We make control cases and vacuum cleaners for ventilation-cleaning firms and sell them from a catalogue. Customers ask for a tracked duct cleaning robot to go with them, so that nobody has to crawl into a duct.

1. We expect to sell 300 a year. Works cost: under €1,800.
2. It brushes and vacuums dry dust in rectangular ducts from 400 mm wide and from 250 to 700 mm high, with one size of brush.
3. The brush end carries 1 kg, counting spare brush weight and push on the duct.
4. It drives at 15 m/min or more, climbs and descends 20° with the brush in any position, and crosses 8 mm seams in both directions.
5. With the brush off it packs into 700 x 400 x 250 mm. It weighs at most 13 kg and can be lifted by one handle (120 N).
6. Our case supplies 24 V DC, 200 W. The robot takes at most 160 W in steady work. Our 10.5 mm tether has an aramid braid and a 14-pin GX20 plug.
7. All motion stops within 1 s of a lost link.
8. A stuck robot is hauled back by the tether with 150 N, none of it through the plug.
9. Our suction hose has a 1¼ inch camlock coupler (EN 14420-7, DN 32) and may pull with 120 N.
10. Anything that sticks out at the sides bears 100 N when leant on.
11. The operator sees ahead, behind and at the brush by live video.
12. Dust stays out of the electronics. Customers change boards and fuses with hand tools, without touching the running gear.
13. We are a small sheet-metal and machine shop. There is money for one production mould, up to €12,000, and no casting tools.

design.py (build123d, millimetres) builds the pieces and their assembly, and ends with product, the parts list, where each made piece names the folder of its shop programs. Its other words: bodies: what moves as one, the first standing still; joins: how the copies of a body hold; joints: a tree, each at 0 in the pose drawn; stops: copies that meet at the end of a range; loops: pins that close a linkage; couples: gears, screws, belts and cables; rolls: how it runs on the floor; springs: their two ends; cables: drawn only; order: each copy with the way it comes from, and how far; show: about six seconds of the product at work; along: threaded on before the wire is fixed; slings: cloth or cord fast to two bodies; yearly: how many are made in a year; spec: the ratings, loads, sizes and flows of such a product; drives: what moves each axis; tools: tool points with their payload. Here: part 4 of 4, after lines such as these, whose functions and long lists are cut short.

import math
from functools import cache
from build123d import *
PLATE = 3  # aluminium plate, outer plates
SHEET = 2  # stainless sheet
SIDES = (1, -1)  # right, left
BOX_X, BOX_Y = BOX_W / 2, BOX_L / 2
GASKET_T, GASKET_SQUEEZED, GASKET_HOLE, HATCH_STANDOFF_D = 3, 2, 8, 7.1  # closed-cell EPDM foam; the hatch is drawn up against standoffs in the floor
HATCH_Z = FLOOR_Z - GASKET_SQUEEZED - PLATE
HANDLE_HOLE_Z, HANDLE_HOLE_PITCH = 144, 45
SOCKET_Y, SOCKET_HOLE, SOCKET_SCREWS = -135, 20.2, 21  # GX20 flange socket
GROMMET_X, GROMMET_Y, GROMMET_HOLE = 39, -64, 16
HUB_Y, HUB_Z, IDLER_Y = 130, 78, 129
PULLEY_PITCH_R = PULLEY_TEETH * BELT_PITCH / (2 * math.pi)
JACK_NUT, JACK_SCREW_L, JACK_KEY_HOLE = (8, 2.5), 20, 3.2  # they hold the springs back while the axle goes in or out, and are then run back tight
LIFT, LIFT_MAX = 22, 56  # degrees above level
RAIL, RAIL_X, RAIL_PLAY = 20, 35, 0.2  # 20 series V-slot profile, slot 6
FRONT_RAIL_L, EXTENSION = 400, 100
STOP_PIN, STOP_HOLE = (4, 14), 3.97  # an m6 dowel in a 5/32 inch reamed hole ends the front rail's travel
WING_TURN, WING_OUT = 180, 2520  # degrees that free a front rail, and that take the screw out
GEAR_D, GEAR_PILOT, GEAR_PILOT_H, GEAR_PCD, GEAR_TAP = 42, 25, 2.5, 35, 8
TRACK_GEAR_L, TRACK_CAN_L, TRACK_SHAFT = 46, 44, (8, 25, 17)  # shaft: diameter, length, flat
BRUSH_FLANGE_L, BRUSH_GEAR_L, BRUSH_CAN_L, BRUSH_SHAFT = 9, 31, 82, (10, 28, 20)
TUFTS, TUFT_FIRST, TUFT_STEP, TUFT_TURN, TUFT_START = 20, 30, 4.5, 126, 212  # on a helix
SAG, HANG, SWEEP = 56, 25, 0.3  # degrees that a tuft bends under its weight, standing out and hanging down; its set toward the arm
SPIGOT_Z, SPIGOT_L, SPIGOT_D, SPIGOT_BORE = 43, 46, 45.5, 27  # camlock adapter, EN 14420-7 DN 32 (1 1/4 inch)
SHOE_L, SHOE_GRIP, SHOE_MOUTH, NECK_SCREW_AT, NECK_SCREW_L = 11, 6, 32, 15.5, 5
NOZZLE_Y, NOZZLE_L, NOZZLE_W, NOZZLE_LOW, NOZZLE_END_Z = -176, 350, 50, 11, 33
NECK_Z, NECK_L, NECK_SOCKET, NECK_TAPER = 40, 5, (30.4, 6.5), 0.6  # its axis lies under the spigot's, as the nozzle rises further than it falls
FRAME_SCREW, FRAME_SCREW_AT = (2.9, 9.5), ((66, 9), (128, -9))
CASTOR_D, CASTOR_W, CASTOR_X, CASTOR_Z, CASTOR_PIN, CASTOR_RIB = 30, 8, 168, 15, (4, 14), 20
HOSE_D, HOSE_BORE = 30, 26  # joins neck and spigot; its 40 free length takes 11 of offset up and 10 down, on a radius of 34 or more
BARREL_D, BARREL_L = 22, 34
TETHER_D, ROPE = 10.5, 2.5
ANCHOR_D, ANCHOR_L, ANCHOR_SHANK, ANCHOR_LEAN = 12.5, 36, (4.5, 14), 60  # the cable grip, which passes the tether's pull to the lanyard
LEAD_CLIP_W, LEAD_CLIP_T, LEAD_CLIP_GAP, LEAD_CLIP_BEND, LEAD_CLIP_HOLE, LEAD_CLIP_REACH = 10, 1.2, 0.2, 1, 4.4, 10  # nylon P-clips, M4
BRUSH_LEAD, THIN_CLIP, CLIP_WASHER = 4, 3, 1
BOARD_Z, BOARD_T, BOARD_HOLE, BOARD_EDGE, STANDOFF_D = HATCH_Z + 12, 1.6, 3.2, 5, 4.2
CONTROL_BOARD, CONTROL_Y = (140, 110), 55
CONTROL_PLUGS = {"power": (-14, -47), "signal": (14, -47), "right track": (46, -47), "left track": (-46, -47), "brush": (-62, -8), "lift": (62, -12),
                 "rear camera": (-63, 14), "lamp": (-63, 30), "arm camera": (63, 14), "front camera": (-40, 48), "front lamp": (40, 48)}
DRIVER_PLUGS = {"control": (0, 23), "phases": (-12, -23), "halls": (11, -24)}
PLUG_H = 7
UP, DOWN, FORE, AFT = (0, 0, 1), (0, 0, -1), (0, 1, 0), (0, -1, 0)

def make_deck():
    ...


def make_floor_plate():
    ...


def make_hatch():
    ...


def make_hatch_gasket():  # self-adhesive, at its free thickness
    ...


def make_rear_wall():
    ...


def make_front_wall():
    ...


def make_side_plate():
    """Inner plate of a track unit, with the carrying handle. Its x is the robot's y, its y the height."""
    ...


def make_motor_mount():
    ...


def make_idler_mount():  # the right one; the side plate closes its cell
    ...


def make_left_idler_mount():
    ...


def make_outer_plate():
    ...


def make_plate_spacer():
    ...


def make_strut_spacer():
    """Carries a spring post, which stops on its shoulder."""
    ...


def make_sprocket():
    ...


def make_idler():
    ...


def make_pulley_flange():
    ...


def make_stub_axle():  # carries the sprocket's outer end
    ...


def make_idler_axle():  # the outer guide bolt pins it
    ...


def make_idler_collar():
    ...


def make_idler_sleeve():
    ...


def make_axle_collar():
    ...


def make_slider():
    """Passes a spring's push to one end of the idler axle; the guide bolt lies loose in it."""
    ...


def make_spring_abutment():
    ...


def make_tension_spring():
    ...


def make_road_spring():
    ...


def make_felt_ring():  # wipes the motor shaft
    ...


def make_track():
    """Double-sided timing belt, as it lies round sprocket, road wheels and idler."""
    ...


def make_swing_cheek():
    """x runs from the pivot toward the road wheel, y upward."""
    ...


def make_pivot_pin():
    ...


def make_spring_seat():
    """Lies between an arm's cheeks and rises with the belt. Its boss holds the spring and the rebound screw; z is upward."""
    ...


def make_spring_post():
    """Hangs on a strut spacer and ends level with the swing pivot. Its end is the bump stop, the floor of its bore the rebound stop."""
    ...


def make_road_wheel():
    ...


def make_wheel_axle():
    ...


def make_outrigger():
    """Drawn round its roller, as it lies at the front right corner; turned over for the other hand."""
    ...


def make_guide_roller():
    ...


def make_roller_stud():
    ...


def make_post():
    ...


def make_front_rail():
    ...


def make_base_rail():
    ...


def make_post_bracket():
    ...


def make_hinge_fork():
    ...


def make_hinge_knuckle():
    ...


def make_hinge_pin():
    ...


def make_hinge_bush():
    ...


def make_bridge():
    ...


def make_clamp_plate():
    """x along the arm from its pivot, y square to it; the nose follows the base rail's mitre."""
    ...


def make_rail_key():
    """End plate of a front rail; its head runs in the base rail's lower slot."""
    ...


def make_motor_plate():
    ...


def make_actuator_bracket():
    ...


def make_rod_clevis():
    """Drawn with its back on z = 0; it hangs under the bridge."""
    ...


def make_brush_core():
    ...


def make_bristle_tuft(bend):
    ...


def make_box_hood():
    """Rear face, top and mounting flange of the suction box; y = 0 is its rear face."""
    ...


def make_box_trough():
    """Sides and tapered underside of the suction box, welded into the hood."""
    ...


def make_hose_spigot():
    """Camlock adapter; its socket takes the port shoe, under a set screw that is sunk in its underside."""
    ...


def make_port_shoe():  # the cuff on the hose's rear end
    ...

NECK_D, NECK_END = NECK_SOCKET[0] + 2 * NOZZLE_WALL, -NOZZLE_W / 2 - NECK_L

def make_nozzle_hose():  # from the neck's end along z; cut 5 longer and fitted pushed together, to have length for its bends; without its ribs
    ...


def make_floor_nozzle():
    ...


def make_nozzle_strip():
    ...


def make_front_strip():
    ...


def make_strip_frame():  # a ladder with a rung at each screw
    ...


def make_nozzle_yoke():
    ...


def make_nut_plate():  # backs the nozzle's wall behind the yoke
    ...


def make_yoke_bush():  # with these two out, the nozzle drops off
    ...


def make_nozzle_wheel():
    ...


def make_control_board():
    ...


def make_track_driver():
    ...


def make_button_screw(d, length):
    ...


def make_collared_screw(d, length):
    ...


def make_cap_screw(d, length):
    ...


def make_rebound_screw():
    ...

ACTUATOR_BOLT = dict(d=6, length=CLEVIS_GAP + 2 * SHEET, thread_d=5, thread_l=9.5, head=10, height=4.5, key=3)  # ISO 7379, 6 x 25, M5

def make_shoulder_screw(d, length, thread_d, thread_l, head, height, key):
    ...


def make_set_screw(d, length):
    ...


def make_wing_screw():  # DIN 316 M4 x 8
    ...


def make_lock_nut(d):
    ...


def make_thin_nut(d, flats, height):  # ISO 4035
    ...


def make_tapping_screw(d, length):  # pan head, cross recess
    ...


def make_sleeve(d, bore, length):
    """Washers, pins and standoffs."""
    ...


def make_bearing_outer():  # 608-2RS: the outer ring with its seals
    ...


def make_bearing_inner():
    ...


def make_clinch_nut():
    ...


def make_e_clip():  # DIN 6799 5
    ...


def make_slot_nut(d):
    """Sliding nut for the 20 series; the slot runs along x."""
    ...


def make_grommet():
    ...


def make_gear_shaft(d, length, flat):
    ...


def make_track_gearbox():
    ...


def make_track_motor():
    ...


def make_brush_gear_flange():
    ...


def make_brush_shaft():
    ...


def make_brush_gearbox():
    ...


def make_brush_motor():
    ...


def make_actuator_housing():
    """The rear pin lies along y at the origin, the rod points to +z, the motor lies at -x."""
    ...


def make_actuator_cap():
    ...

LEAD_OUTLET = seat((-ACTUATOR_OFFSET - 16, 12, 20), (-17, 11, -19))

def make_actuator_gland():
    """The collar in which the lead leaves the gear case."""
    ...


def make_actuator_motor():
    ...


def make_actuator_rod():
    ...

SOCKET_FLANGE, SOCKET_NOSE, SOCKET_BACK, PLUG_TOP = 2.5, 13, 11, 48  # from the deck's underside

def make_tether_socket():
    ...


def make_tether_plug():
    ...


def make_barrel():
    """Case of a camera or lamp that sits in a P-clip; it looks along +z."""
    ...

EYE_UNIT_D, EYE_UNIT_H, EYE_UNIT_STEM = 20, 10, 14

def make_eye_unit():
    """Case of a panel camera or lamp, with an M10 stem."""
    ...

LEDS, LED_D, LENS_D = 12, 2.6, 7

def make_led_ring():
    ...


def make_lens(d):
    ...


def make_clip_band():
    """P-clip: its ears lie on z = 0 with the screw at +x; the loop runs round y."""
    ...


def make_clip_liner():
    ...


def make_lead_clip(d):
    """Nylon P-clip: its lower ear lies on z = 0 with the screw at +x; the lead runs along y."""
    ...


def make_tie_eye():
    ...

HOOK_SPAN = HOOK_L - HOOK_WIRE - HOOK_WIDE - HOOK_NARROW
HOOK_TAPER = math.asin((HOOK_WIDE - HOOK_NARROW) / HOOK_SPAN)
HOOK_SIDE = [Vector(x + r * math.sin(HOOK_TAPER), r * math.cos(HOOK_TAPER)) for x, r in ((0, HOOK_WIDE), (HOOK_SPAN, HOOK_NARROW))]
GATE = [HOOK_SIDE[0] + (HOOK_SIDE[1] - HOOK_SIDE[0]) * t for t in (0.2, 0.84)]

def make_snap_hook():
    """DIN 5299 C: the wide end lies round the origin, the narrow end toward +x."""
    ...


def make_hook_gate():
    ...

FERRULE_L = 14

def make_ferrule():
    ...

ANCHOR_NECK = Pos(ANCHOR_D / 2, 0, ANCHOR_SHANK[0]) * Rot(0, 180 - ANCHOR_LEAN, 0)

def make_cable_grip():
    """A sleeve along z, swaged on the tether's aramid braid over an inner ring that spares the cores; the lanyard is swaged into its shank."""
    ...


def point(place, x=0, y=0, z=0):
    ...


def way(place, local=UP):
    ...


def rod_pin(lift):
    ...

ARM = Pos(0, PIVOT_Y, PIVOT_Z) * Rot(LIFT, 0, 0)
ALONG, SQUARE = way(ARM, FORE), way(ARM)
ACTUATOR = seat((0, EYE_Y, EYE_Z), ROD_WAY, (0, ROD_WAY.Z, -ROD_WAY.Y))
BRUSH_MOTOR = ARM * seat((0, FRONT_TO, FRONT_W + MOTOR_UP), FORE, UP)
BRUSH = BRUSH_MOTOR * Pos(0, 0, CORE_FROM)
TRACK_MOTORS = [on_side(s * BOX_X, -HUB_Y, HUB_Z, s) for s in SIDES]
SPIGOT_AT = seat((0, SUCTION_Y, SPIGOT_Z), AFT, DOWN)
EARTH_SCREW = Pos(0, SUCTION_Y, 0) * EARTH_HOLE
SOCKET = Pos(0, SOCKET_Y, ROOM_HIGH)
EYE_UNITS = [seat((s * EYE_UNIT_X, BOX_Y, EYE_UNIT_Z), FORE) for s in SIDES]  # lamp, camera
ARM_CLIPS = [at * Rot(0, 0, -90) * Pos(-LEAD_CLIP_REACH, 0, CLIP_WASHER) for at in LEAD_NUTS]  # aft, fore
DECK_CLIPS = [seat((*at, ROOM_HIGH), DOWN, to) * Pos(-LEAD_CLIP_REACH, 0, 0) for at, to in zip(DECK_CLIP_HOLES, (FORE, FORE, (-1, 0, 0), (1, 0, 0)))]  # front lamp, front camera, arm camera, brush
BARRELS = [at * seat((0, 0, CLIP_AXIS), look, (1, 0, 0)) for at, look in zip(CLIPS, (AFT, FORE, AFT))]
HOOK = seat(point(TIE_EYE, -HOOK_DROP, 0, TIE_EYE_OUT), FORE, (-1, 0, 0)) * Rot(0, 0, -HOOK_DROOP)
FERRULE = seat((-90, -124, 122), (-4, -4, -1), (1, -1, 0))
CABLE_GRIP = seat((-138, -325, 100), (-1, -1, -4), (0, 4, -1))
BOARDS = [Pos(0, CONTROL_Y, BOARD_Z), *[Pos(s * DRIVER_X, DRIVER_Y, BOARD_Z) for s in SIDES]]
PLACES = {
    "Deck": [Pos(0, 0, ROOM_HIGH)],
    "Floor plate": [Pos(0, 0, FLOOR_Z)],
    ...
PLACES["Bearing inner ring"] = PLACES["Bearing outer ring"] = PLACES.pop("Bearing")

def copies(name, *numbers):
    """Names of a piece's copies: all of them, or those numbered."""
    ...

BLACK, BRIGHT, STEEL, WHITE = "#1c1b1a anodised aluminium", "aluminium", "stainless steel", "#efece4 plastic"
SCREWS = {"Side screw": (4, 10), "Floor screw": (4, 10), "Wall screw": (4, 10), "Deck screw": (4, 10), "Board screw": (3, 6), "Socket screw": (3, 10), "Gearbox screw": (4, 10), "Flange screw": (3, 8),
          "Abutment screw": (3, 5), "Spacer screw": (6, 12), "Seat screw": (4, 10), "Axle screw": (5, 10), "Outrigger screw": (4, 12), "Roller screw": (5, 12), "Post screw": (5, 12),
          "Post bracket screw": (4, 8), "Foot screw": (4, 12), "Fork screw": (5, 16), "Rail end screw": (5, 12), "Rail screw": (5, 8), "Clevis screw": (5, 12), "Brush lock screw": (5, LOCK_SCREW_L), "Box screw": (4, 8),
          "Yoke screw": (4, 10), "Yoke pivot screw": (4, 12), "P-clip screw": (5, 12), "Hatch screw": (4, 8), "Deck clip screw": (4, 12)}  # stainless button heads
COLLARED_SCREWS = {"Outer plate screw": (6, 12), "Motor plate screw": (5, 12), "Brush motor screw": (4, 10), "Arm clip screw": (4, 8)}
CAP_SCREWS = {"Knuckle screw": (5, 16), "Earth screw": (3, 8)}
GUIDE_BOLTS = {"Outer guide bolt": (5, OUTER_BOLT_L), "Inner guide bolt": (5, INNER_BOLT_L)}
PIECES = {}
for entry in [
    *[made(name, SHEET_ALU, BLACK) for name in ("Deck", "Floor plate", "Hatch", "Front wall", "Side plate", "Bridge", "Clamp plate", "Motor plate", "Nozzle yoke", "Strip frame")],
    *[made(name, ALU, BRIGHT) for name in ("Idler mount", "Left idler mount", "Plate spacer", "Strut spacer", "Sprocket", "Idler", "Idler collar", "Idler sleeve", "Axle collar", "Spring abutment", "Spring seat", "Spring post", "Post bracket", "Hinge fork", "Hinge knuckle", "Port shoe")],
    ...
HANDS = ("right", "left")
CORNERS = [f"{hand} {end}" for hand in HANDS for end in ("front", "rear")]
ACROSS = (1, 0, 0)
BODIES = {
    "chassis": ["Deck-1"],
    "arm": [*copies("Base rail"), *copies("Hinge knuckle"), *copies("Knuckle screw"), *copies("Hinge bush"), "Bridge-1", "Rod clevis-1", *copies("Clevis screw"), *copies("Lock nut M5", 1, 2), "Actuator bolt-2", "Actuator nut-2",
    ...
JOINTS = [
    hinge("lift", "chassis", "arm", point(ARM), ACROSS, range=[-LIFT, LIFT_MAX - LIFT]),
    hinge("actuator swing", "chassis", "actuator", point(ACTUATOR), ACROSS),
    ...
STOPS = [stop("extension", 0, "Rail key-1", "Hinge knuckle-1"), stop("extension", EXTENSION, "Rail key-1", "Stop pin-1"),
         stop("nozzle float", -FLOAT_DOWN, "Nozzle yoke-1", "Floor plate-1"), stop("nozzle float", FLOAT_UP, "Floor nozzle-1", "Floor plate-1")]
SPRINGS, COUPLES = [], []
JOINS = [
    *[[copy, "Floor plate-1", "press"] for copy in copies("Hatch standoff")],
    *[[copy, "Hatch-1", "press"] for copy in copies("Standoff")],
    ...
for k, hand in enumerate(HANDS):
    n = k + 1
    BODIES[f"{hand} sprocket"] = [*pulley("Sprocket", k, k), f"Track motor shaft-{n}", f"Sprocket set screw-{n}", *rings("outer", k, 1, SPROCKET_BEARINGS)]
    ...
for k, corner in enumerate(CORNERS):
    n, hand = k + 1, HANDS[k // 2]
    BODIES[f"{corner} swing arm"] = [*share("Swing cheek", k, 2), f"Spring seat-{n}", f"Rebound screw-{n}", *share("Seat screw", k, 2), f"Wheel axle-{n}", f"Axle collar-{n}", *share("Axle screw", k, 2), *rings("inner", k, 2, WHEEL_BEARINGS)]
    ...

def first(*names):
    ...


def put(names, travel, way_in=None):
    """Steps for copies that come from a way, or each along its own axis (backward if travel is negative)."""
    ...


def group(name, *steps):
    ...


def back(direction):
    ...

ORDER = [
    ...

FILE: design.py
    *group("lanyard end", first("Snap hook-1", "Hook gate-1"), [{"put": ["Tie eye-1"], "path": [way(HOOK, (GATE[0] + GATE[1]) / 2 - HOOK_SIDE[0]), way(HOOK, (0, 30, 0))], "aside": {"Hook gate-1": way(HOOK, (-9 * math.tan(HOOK_TAPER), -9, 6))}}]),
    *group("deck", first("Deck-1"), put("Tether socket-1", -20), put(copies("Socket screw"), 12), put(copies("Socket nut"), 10), put(copies("Grommet"), 10),
           put(copies("Deck clip screw"), 15), put([*copies("Thin lead clip"), "Brush lead clip-3"], 12), put(copies("Deck clip nut"), 10), put(["@right post", "@left post"], 20, UP), put(copies("Post screw"), 15),
           put(copies("Actuator bracket"), 10), put(copies("Foot screw"), 30), put(copies("Foot nut"), 12), put("@lanyard end", 10, AFT),
           put("@arm", 100, UP), put(copies("Hinge pin"), 25), put(copies("Hinge clip"), 12, UP), put("Actuator bolt-1", 90), put("Actuator nut-1", 90)),
    *group("brush", first("Brush core-1"), put(copies("Bristle tuft") + copies("Hanging bristle tuft"), 12)),
    *first("Floor plate-1"), *put(copies("Hatch standoff"), -10),
    *put("@right track unit", 110, ACROSS), *put("@left track unit", 110, back(ACROSS)), *put(copies("Floor screw"), 15),
    *put("@rear end", 170, AFT), *put("@front end", 30, FORE), *put(copies("Wall screw"), 15),
    *put(copies("Yoke bush"), 10), *put(copies("Yoke pivot screw"), 15),
    *put("@deck", 60, UP), *put(copies("Deck screw"), 15), *put([f"@{corner} outrigger" for corner in CORNERS], 20, UP), *put(copies("Outrigger screw"), 15),
    *put(["@rear camera", "@deck lamp"], 15, ACROSS), *put(copies("P-clip screw"), 20), *put(copies("Lock nut M5", 3, 4), 30),
    *put("@hatch", 45, DOWN), *put(copies("Hatch screw"), 15),  # the leads are plugged in through the opening first
    *put("@brush", 30, ALONG), *put("Brush lock screw-1", 30), *put("Tether plug-1", 20),
    *put(["Ferrule-1", "Cable grip-1"], 40, UP),  # they come on the lanyard and the tether
]


# ================================================================ Cables
def cable(d, finish, *runs, bend=4):
    """runs: (body, corners). Each corner is rounded to so many diameters, or as far as its legs allow."""
    bodies, spots = zip(*[(body, Vector(*at)) for body, run in runs for at in run])
    legs = [b - a for a, b in zip(spots, spots[1:])]
    room = [leg.length * (0.98 if k in (0, len(legs) - 1) else 0.5) for k, leg in enumerate(legs)]
    through = [(bodies[0], spots[0], legs[0])]
    for k in range(1, len(legs)):
        cut = min(bend * d * math.tan(math.radians(legs[k - 1].get_angle(legs[k])) / 2), room[k - 1], room[k])
        for at, leg in ((spots[k] - legs[k - 1].normalized() * cut, legs[k - 1]), (spots[k] + legs[k].normalized() * cut, legs[k])):
            if (at - through[-1][1]).length > 1.5:
                through.append((bodies[k], at, leg))
    through.append((bodies[-1], spots[-1], legs[-1]))
    return {"d": d, "finish": finish, "through": [[body, [round(v, 2) for v in at], [round(v, 3) for v in leg.normalized()]] for body, at, leg in through]}


def into(board, plug, z):
    """The last two corners of a lead that comes down into a plug."""
    x, y, _ = point(board, *plug)
    return [(x, y, z), (x, y, BOARD_Z + BOARD_T + PLUG_H)]


def control(plug, z):
    return into(BOARDS[0], CONTROL_PLUGS[plug], z)


def through_deck(side, dx, dy, above, below):
    return [(side * GROMMET_X + dx, GROMMET_Y + dy, z) for z in (above, below)]


def through_clip(clip, d, before, after):
    """Corners of a lead that runs straight from so far before a clip to so far after it; a negative pair takes it the other way."""
    side = math.copysign(LEAD_CLIP_W / 2, after)
    return [point(clip, 0, y, d / 2 + LEAD_CLIP_T) for y in (-before, -side, side, after)]


def tail(unit, length, *out):
    return [point(unit, z=-length - k) for k in (0, *out)]


COIL_FROM, COIL_TURNS, COIL_PITCH, COIL_R, COIL_W = 80, 21, 8, 6.5, -41  # stretched to twice its closed length, so that it doesn't sag
COIL = [point(ARM, -RAIL_X + COIL_R * math.sqrt(2) * math.sin(k * math.pi / 2), COIL_FROM + k * COIL_PITCH / 4, COIL_W - COIL_R * math.sqrt(2) * math.cos(k * math.pi / 2)) for k in range(4 * COIL_TURNS + 1)]
LEAD, WIRES = "black rubber", "#b02a1e plastic"
BARREL_BACK = BARREL_L / 2 + 3

# Supply rails
#   24 V, 8.3 A, 12.5 A for 5 s  from the control case's 200 W supply with 150 % peak reserve, whose key switch cuts all drives. The tether (2.5 mm2 a pole),
#                its plug (three 5 A contacts a pole), the power lead (two of 1 mm2 a pole) and J1 bear all that it gives; it shuts off into a short.
#                On the control board a shunt and a surge diode, then a fuse in a holder for each branch; the supply gives three times the largest
#   12 V, 3 A    step-down converter on the control board, F5 1.5 A: cameras and lamps, 0.75 A
#   5 V, 0.5 A   regulator on the control board: controller and RS-485 transceiver, 0.05 A; one on each track driver: Hall sensors
# Loads, each with its driver and cable
#   track motors, 1.5 A, peak 2.5 A   F1, F2 3 A; six wires of 0.5 mm2 from J3, J4; a DRV8316 (8 A) each on the track drivers, which reports each phase's current; phase lead and Hall lead
#   brush motor, 3 A, limited to 4 A  F3 4 A; DRV8874 on the control board, J5; held to 3 A in a stall; coiled lead, 2 x 0.75 mm2, left grommet
#   lift actuator, limited to 1.25 A  F4 2 A; DRV8871 on the control board, with a shunt of its own, J6; white lead, 2 x 0.75 mm2, right grommet; end switches inside it
#   rear, arm and front camera        J7, J8, J9: 12 V and video; each video leaves through a balun and J2 on a twisted pair of its own, beside the RS-485 pair,
#                                     for a floating receiver in the case, so that no signal wire carries the motors' return
#   deck lamp, front lamp             J10, J11, switched by Q1
# Tracks, brush, cameras and lamps together take 6.5 A (155 W). All peaks at once make 10.7 A; after 1 s over 8 A at the shunt the controller throttles the brush.
# No brakes: the actuator's screw locks itself, and the track drivers slow their motors, then short them. All drives stand 0.5 s after the link is lost.
# Against tipping: every start and stop of the tracks, that at a lost link too, is a ramp of 1 m/s2 (0.3 s); the rear lifts at 2.5 with the arm level, drawn out and loaded.
#   The lift stops and backs off when its current rises 0.07 A over that of its free run: 4 N on the brush at full reach, where 7.5 N would lift the rear.
# The leads to the boards are 150 longer than drawn, so that the hatch lies beside the robot before they are unplugged
CABLES = [
    cable(TETHER_D, "#2a2a2a rubber", ("chassis", [point(SOCKET, z=21), (0, SOCKET_Y, 175), (-24, -200, 204), (-60, -300, 243), (-99, -330, 206), *[point(CABLE_GRIP, z=z) for z in (-52, 0, ANCHOR_L, 100)],
                                                   (-175, -460, 5.3), (-190, -560, 5.3)]), bend=12),  # tether: a slack loop from the plug to the cable grip
    cable(ROPE, STEEL, ("chassis", [point(FERRULE, -1.3, 0, FERRULE_L / 2), point(FERRULE, -1.3, 0, -FERRULE_L / 2 - 3), point(HOOK, HOOK_SPAN + 11, 2, 7), point(HOOK, HOOK_SPAN + 1, 0, 7), point(HOOK, HOOK_SPAN + 1, 0, -6),
                                    point(FERRULE, 1.3, 0, -FERRULE_L / 2 - 2), point(FERRULE, 1.3, 0, FERRULE_L / 2 + 2), (-112, -148, 110), (-127, -184, 103), (-133, -230, 104),
                                    *[point(CABLE_GRIP * ANCHOR_NECK, z=z) for z in (ANCHOR_SHANK[1] + 12, ANCHOR_SHANK[0])]])),  # lanyard, from the snap hook to the cable grip
    *[cable(4, finish, ("chassis", [point(SOCKET, x, 0, -SOCKET_BACK), (x, SOCKET_Y, 82), (x, -80, 82), (x, -40, 92), *control(plug, 92)])) for plug, x, finish in (("power", -4, WIRES), ("signal", 4, LEAD))],
    *[cable(4.5, LEAD, ("chassis", into(BOARDS[k + 1], DRIVER_PLUGS["control"], 90)[::-1] + control(f"{hand} track", 90))) for k, hand in enumerate(HANDS)],
    *[cable(3, finish, ("chassis", [point(at, GEAR_D / 2 + 2 + out, 0, along) for out in (0, 10)] + [point(at, GEAR_D / 2 + 12, up * SIDES[k], along)] + into(BOARDS[k + 1], DRIVER_PLUGS[plug], HUB_Z + up)))
      for k, at in enumerate(TRACK_MOTORS) for (plug, finish), along, up in zip((("phases", WIRES), ("halls", LEAD))[::SIDES[k]], (-82, -75), (20, 24))],
    cable(7.5, "#e6e0d0 plastic", ("actuator", [point(ACTUATOR * LEAD_OUTLET, z=z) for z in (0, 28)]),
          ("chassis", [(0, -88, 160), *through_deck(1, -2, 0, 137, 80), (62, -10, 94), *control("lift", 94)]), bend=3.3),  # lift actuator: two thin wires in a slack sleeve
    cable(BRUSH_LEAD, LEAD, ("chassis", [*control("brush", 100)[::-1], *through_clip(DECK_CLIPS[3], BRUSH_LEAD, 20, 18), *through_deck(-1, 2, 2, 86, 128), (-49, -72, 144)]),
          ("arm", [*through_clip(ARM_CLIPS[0], BRUSH_LEAD, 38, 30), point(ARM, -49, 60, -50), *COIL]),
          ("extension", [*through_clip(ARM_CLIPS[1], BRUSH_LEAD, 20, 33), point(ARM, -25, 322, -72), *[point(BRUSH_MOTOR, -GEAR_D / 2 - out, 0, 8 - BRUSH_GEAR_L - BRUSH_CAN_L) for out in (39, 0)]])),  # brush motor: a slack loop at each end
    cable(2.5, LEAD, ("arm", tail(BARRELS[2], BARREL_BACK, 22)),
          ("chassis", [(68, 22, 150), (64, -4, 117), (54, -38, 119), *through_deck(1, 4, 0, 134, 92), *through_clip(DECK_CLIPS[2], THIN_CLIP, 18, 20), *control("arm camera", 104)]), bend=9),
    cable(2.5, LEAD, ("chassis", [*tail(BARRELS[0], BARREL_BACK, 14), (-90, -14, 134), (-86, -48, 114), (-64, -66, 115), *through_deck(-1, -1.5, -3.5, 128, 93), (-66, -20, 102), *control("rear camera", 104)])),
    cable(2.5, LEAD, ("chassis", [*tail(BARRELS[1], BARREL_BACK, 14), (-88, 4, 128), (-80, -36, 114), (-64, -55, 115), *through_deck(-1, -3.5, 0.5, 130, 98), (-74, -30, 106), *control("lamp", 106)])),
    *[cable(2.5, LEAD, ("chassis", [*tail(at, EYE_UNIT_STEM, 20), *through_clip(clip, THIN_CLIP, -s * 25, -s * 22), (s * 18, CONTROL_Y + CONTROL_PLUGS[plug][1], 100), *control(plug, 100)])) for s, at, clip, plug in zip(SIDES, EYE_UNITS, DECK_CLIPS, ("front lamp", "front camera"))],
    cable(1, STEEL, ("nozzle", [(HOSE_D / 2, NOZZLE_Y + NECK_END - 2, NECK_Z), (22, -208, 58)]), ("chassis", [point(EARTH_SCREW, 0, -y, -SHEET - 0.6) for y in (14, 3)])),  # the end of the hose's helix
]


def driving(distance):
    return {"roll": distance, **{f"{hand} track": round(math.degrees(distance / PULLEY_PITCH_R)) for hand in HANDS}}


product = {
    "name": "Tracked duct cleaning robot",
    "yearly": 300,
    "pieces": PIECES,
    "bodies": BODIES,
    "joins": JOINS,
    "joints": JOINTS,
    "stops": STOPS,
    "loops": [{"between": ["actuator rod", "arm"], "at": list(rod_pin(LIFT)), "axis": ACROSS}],
    "couples": COUPLES,
    "springs": SPRINGS,
    "slings": [["Nozzle hose-1", "nozzle", "chassis"]],  # the hose is fast to both, and folds between them
    "rolls": {"along": FORE, "wheels": [[f"{hand} nozzle wheel", f"Nozzle wheel-{k + 1}"] for k, hand in enumerate(HANDS)]},
    "drives": [
        *[{"joint": f"{hand} track", "by": [f"Track gearbox-{k + 1}", f"Track motor shaft-{k + 1}"], "rated": 1.8, "peak": 3, "speed": 660} for k, hand in enumerate(HANDS)],
        {"joint": "lift", "by": ["Actuator housing-1", "Actuator rod-1"], "rated": 22, "peak": 22, "speed": 13},  # 12 mm/s on a lever of 44 to 54 mm; its driver holds it to 500 N of its 1000
        {"joint": "brush", "by": ["Brush gear flange-1", "Brush motor shaft-1"], "rated": 1.5, "peak": 2, "speed": 1782},
    ],
    "tools": [{"on": "Brush core-1", "at": point(BRUSH, z=TUFT_FIRST + TUFTS * TUFT_STEP / 2), "payload_kg": 1}],
    "cables": CABLES,
    "order": ORDER,
    "show": [
        {"light": True, "move": {"lift": 30}, "seconds": 1.3},
        {"move": {"brush": 1440, **driving(300)}, "seconds": 2.4, "steady": True},
        {"move": {"brush": 2160, "lift": -5}, "seconds": 1.3, "steady": True},
        {"move": {f"{hand} wing screw": WING_TURN for hand in HANDS}, "seconds": 0.3},
        {"move": {"extension": EXTENSION}, "seconds": 0.8},
    ],
    "spec": {"grams": 10750, "volts": 24, "watts": 160,
             "loads": [{"on": "Side plate-1", "newtons": 120, "way": UP, "at": [BOX_X + PLATE / 2, 0, HANDLE_HOLE_Z]},  # carried by one handle
                       {"on": "Tie eye-1", "newtons": 150, "way": AFT},  # pulled up a slope by the lanyard, tracks locked
                       {"on": "Brush core-1", "newtons": 10, "way": DOWN},
                       {"on": "Guide roller-1", "newtons": 100, "way": DOWN},  # leant on
                       {"on": "Hose spigot-1", "newtons": 120, "way": AFT}],  # hanging by its hose
             "work": [{"drive": "lift rod", "by": "motor", "out": "lift", "travel": LIFT_MAX, "newtons": 11200, "rated": 500}],  # arm, brush and payload, drawn out
             "flows": [{"of": "air", "in": [0, NOZZLE_Y, NOZZLE_LOW + 5], "out": point(SPIGOT_AT, z=SPIGOT_L - 5), "bore": 25}]},
}


def placed(name, piece):
    return [at * piece for at in PLACES[name]]


if __name__ == "__main__":
    assembly = Compound(children=[
        *placed("Deck", make_deck()),  # Deck
        *placed("Floor plate", make_floor_plate()),  # Floor plate
        *placed("Rear wall", make_rear_wall()),  # Rear wall
        *placed("Front wall", make_front_wall()),  # Front wall
        *placed("Side plate", make_side_plate()),  # Side plate
        *placed("Motor mount", make_motor_mount()),  # Motor mount
        *placed("Idler mount", make_idler_mount()),  # Idler mount
        *placed("Left idler mount", make_left_idler_mount()),  # Left idler mount
        *placed("Side screw", make_button_screw(*SCREWS["Side screw"])),  # Side screw
        *placed("Floor screw", make_button_screw(*SCREWS["Floor screw"])),  # Floor screw
        *placed("Wall screw", make_button_screw(*SCREWS["Wall screw"])),  # Wall screw
        *placed("Deck screw", make_button_screw(*SCREWS["Deck screw"])),  # Deck screw
        *placed("Hatch standoff", make_sleeve(HATCH_STANDOFF_D, 4, PLATE + GASKET_SQUEEZED)),  # Hatch standoff
        *placed("Hatch", make_hatch()),  # Hatch
        *placed("Hatch gasket", make_hatch_gasket()),  # Hatch gasket
        *placed("Hatch screw", make_button_screw(*SCREWS["Hatch screw"])),  # Hatch screw
        *placed("Standoff", make_sleeve(STANDOFF_D, 3, BOARD_Z - HATCH_Z)),  # Standoff
        *placed("Control board", make_control_board()),  # Control board
        *placed("Track driver", make_track_driver()),  # Track driver
        *placed("Board screw", make_button_screw(*SCREWS["Board screw"])),  # Board screw
        *placed("Tether socket", make_tether_socket()),  # Tether socket
        *placed("Tether plug", make_tether_plug()),  # Tether plug
        *placed("Socket screw", make_button_screw(*SCREWS["Socket screw"])),  # Socket screw
        *placed("Socket nut", make_lock_nut(3)),  # Socket nut
        *placed("Grommet", make_grommet()),  # Grommet
        *placed("Track gearbox", make_track_gearbox()),  # Track gearbox
        *placed("Track motor", make_track_motor()),  # Track motor
        *placed("Track motor shaft", make_gear_shaft(*TRACK_SHAFT)),  # Track motor shaft
        *placed("Gearbox screw", make_button_screw(*SCREWS["Gearbox screw"])),  # Gearbox screw
        *placed("Felt ring", make_felt_ring()),  # Felt ring
        *placed("Sprocket", make_sprocket()),  # Sprocket
        *placed("Idler", make_idler()),  # Idler
        *placed("Pulley flange", make_pulley_flange()),  # Pulley flange
        *placed("Flange screw", make_button_screw(*SCREWS["Flange screw"])),  # Flange screw
        *placed("Sprocket set screw", make_set_screw(5, 16)),  # Sprocket set screw
        *placed("Stub axle", make_stub_axle()),  # Stub axle
        *placed("Idler axle", make_idler_axle()),  # Idler axle
        *placed("Idler collar", make_idler_collar()),  # Idler collar
        *placed("Idler sleeve", make_idler_sleeve()),  # Idler sleeve
        *placed("Slider", make_slider()),  # Slider
        *placed("Tension spring", make_tension_spring()),  # Tension spring
        *placed("Outer guide bolt", make_cap_screw(*GUIDE_BOLTS["Outer guide bolt"])),  # Outer guide bolt
        *placed("Inner guide bolt", make_cap_screw(*GUIDE_BOLTS["Inner guide bolt"])),  # Inner guide bolt
        *placed("Jack nut", make_thin_nut(5, *JACK_NUT)),  # Jack nut
        *placed("Jack screw", make_set_screw(5, JACK_SCREW_L)),  # Jack screw
        *placed("Spring abutment", make_spring_abutment()),  # Spring abutment
        *placed("Abutment screw", make_button_screw(*SCREWS["Abutment screw"])),  # Abutment screw
        *placed("Outer plate", make_outer_plate()),  # Outer plate
        *placed("Plate spacer", make_plate_spacer()),  # Plate spacer
        *placed("Strut spacer", make_strut_spacer()),  # Strut spacer
        *placed("Spacer screw", make_button_screw(*SCREWS["Spacer screw"])),  # Spacer screw
        *placed("Outer plate screw", make_collared_screw(*COLLARED_SCREWS["Outer plate screw"])),  # Outer plate screw
        *placed("Track", make_track()),  # Track
        *placed("Pivot pin", make_pivot_pin()),  # Pivot pin
        *placed("Swing cheek", make_swing_cheek()),  # Swing cheek
        *placed("Spring seat", make_spring_seat()),  # Spring seat
        *placed("Seat screw", make_button_screw(*SCREWS["Seat screw"])),  # Seat screw
        *placed("Spring post", make_spring_post()),  # Spring post
        *placed("Road spring", make_road_spring()),  # Road spring
        *placed("Rebound screw", make_rebound_screw()),  # Rebound screw
        *placed("Road wheel", make_road_wheel()),  # Road wheel
        *placed("Wheel axle", make_wheel_axle()),  # Wheel axle
        *placed("Axle collar", make_axle_collar()),  # Axle collar
        *placed("Axle screw", make_button_screw(*SCREWS["Axle screw"])),  # Axle screw
        *placed("Outrigger", make_outrigger()),  # Outrigger
        *placed("Outrigger screw", make_button_screw(*SCREWS["Outrigger screw"])),  # Outrigger screw
        *placed("Guide roller", make_guide_roller()),  # Guide roller
        *placed("Roller stud", make_roller_stud()),  # Roller stud
        *placed("Roller screw", make_button_screw(*SCREWS["Roller screw"])),  # Roller screw
        *placed("Post", make_post()),  # Post
        *placed("Post screw", make_button_screw(*SCREWS["Post screw"])),  # Post screw
        *placed("Post bracket", make_post_bracket()),  # Post bracket
        *placed("Post bracket screw", make_button_screw(*SCREWS["Post bracket screw"])),  # Post bracket screw
        *placed("Foot screw", make_button_screw(*SCREWS["Foot screw"])),  # Foot screw
        *placed("Foot nut", make_lock_nut(4)),  # Foot nut
        *placed("Actuator bracket", make_actuator_bracket()),  # Actuator bracket
        *placed("Hinge fork", make_hinge_fork()),  # Hinge fork
        *placed("Hinge knuckle", make_hinge_knuckle()),  # Hinge knuckle
        *placed("Fork screw", make_button_screw(*SCREWS["Fork screw"])),  # Fork screw
        *placed("Knuckle screw", make_cap_screw(*CAP_SCREWS["Knuckle screw"])),  # Knuckle screw
        *placed("Hinge bush", make_hinge_bush()),  # Hinge bush
        *placed("Hinge pin", make_hinge_pin()),  # Hinge pin
        *placed("Hinge clip", make_e_clip()),  # Hinge clip
        *placed("Base rail", make_base_rail()),  # Base rail
        *placed("Front rail", make_front_rail()),  # Front rail
        *placed("Rail key", make_rail_key()),  # Rail key
        *placed("Rail end screw", make_button_screw(*SCREWS["Rail end screw"])),  # Rail end screw
        *placed("Slot nut M5", make_slot_nut(5)),  # Slot nut M5
        *placed("Slot nut M4", make_slot_nut(4)),  # Slot nut M4
        *placed("Stop pin", make_sleeve(STOP_PIN[0], 0, STOP_PIN[1])),  # Stop pin
        *placed("Rail screw", make_button_screw(*SCREWS["Rail screw"])),  # Rail screw
        *placed("Clamp plate", make_clamp_plate()),  # Clamp plate
        *placed("Wing screw", make_wing_screw()),  # Wing screw
        *placed("Bridge", make_bridge()),  # Bridge
        *placed("Rod clevis", make_rod_clevis()),  # Rod clevis
        *placed("Clevis screw", make_button_screw(*SCREWS["Clevis screw"])),  # Clevis screw
        *placed("Lock nut M5", make_lock_nut(5)),  # Lock nut M5
        *placed("Actuator housing", make_actuator_housing()),  # Actuator housing
        *placed("Actuator cap", make_actuator_cap()),  # Actuator cap
        *placed("Actuator gland", make_actuator_gland()),  # Actuator gland
        *placed("Actuator motor", make_actuator_motor()),  # Actuator motor
        *placed("Actuator rod", make_actuator_rod()),  # Actuator rod
        *placed("Actuator bolt", make_shoulder_screw(**ACTUATOR_BOLT)),  # Actuator bolt
        *placed("Actuator nut", make_lock_nut(5)),  # Actuator nut
        *placed("Motor plate", make_motor_plate()),  # Motor plate
        *placed("Motor plate screw", make_collared_screw(*COLLARED_SCREWS["Motor plate screw"])),  # Motor plate screw
        *placed("Brush motor screw", make_collared_screw(*COLLARED_SCREWS["Brush motor screw"])),  # Brush motor screw
        *placed("Brush gear flange", make_brush_gear_flange()),  # Brush gear flange
        *placed("Brush gearbox", make_brush_gearbox()),  # Brush gearbox
        *placed("Brush motor", make_brush_motor()),  # Brush motor
        *placed("Brush motor shaft", make_brush_shaft()),  # Brush motor shaft
        *placed("Brush core", make_brush_core()),  # Brush core
        *placed("Brush lock screw", make_button_screw(*SCREWS["Brush lock screw"])),  # Brush lock screw
        *placed("Bristle tuft", make_bristle_tuft(SAG)),  # Bristle tuft
        *placed("Hanging bristle tuft", make_bristle_tuft(HANG)),  # Hanging bristle tuft
        *placed("Box hood", make_box_hood()),  # Box hood
        *placed("Box trough", make_box_trough()),  # Box trough
        *placed("Hose spigot", make_hose_spigot()),  # Hose spigot
        *placed("Clinch nut", make_clinch_nut()),  # Clinch nut
        *placed("Box screw", make_button_screw(*SCREWS["Box screw"])),  # Box screw
        *placed("Earth screw", make_cap_screw(*CAP_SCREWS["Earth screw"])),  # Earth screw
        *placed("Earth nut", make_lock_nut(3)),  # Earth nut
        *placed("Neck screw", make_set_screw(5, NECK_SCREW_L)),  # Neck screw
        *placed("Port shoe", make_port_shoe()),  # Port shoe
        *placed("Nozzle hose", make_nozzle_hose()),  # Nozzle hose
        *placed("Floor nozzle", make_floor_nozzle()),  # Floor nozzle
        *placed("Front strip", make_front_strip()),  # Front strip
        *placed("Nozzle strip", make_nozzle_strip()),  # Nozzle strip
        *placed("Strip frame", make_strip_frame()),  # Strip frame
        *placed("Frame screw", make_tapping_screw(*FRAME_SCREW)),  # Frame screw
        *placed("Nozzle yoke", make_nozzle_yoke()),  # Nozzle yoke
        *placed("Nut plate", make_nut_plate()),  # Nut plate
        *placed("Yoke screw", make_button_screw(*SCREWS["Yoke screw"])),  # Yoke screw
        *placed("Yoke bush", make_yoke_bush()),  # Yoke bush
        *placed("Yoke pivot screw", make_button_screw(*SCREWS["Yoke pivot screw"])),  # Yoke pivot screw
        *placed("Nozzle wheel", make_nozzle_wheel()),  # Nozzle wheel
        *placed("Nozzle pin", make_sleeve(CASTOR_PIN[0], 0, CASTOR_PIN[1])),  # Nozzle pin

        *placed("P-clip band", make_clip_band()),  # P-clip band
        *placed("P-clip liner", make_clip_liner()),  # P-clip liner
        *placed("P-clip screw", make_button_screw(*SCREWS["P-clip screw"])),  # P-clip screw
        *placed("P-clip washer", make_sleeve(10, 5.3, CLIP_WASHER)),  # P-clip washer
        *placed("Brush lead clip", make_lead_clip(BRUSH_LEAD)),  # Brush lead clip
        *placed("Thin lead clip", make_lead_clip(THIN_CLIP)),  # Thin lead clip
        *placed("Arm clip screw", make_collared_screw(*COLLARED_SCREWS["Arm clip screw"])),  # Arm clip screw
        *placed("Deck clip screw", make_button_screw(*SCREWS["Deck clip screw"])),  # Deck clip screw
        *placed("Deck clip nut", make_lock_nut(4)),  # Deck clip nut
        *placed("Camera", make_barrel()),  # Camera
        *placed("Camera LED ring", make_led_ring()),  # Camera LED ring
        *placed("Camera lens", make_lens(LENS_D)),  # Camera lens
        *placed("Deck lamp", make_barrel()),  # Deck lamp
        *placed("Deck lamp lens", make_lens(BARREL_D - 2)),  # Deck lamp lens
        *placed("Front lamp", make_eye_unit()),  # Front lamp
        *placed("Front lamp lens", make_lens(EYE_UNIT_D - 3)),  # Front lamp lens
        *placed("Front camera", make_eye_unit()),  # Front camera
        *placed("Front camera lens", make_lens(EYE_UNIT_D - 3)),  # Front camera lens
        *placed("Stem nut", make_thin_nut(10, 16, 5)),  # Stem nut
        *placed("Tie eye", make_tie_eye()),  # Tie eye
        *placed("Snap hook", make_snap_hook()),  # Snap hook
        *placed("Hook gate", make_hook_gate()),  # Hook gate
        *placed("Ferrule", make_ferrule()),  # Ferrule
        *placed("Cable grip", make_cable_grip()),  # Cable grip
        *placed("Bearing inner ring", make_bearing_inner()),  # Bearing inner ring
        *placed("Bearing outer ring", make_bearing_outer()),  # Bearing outer ring
    ])
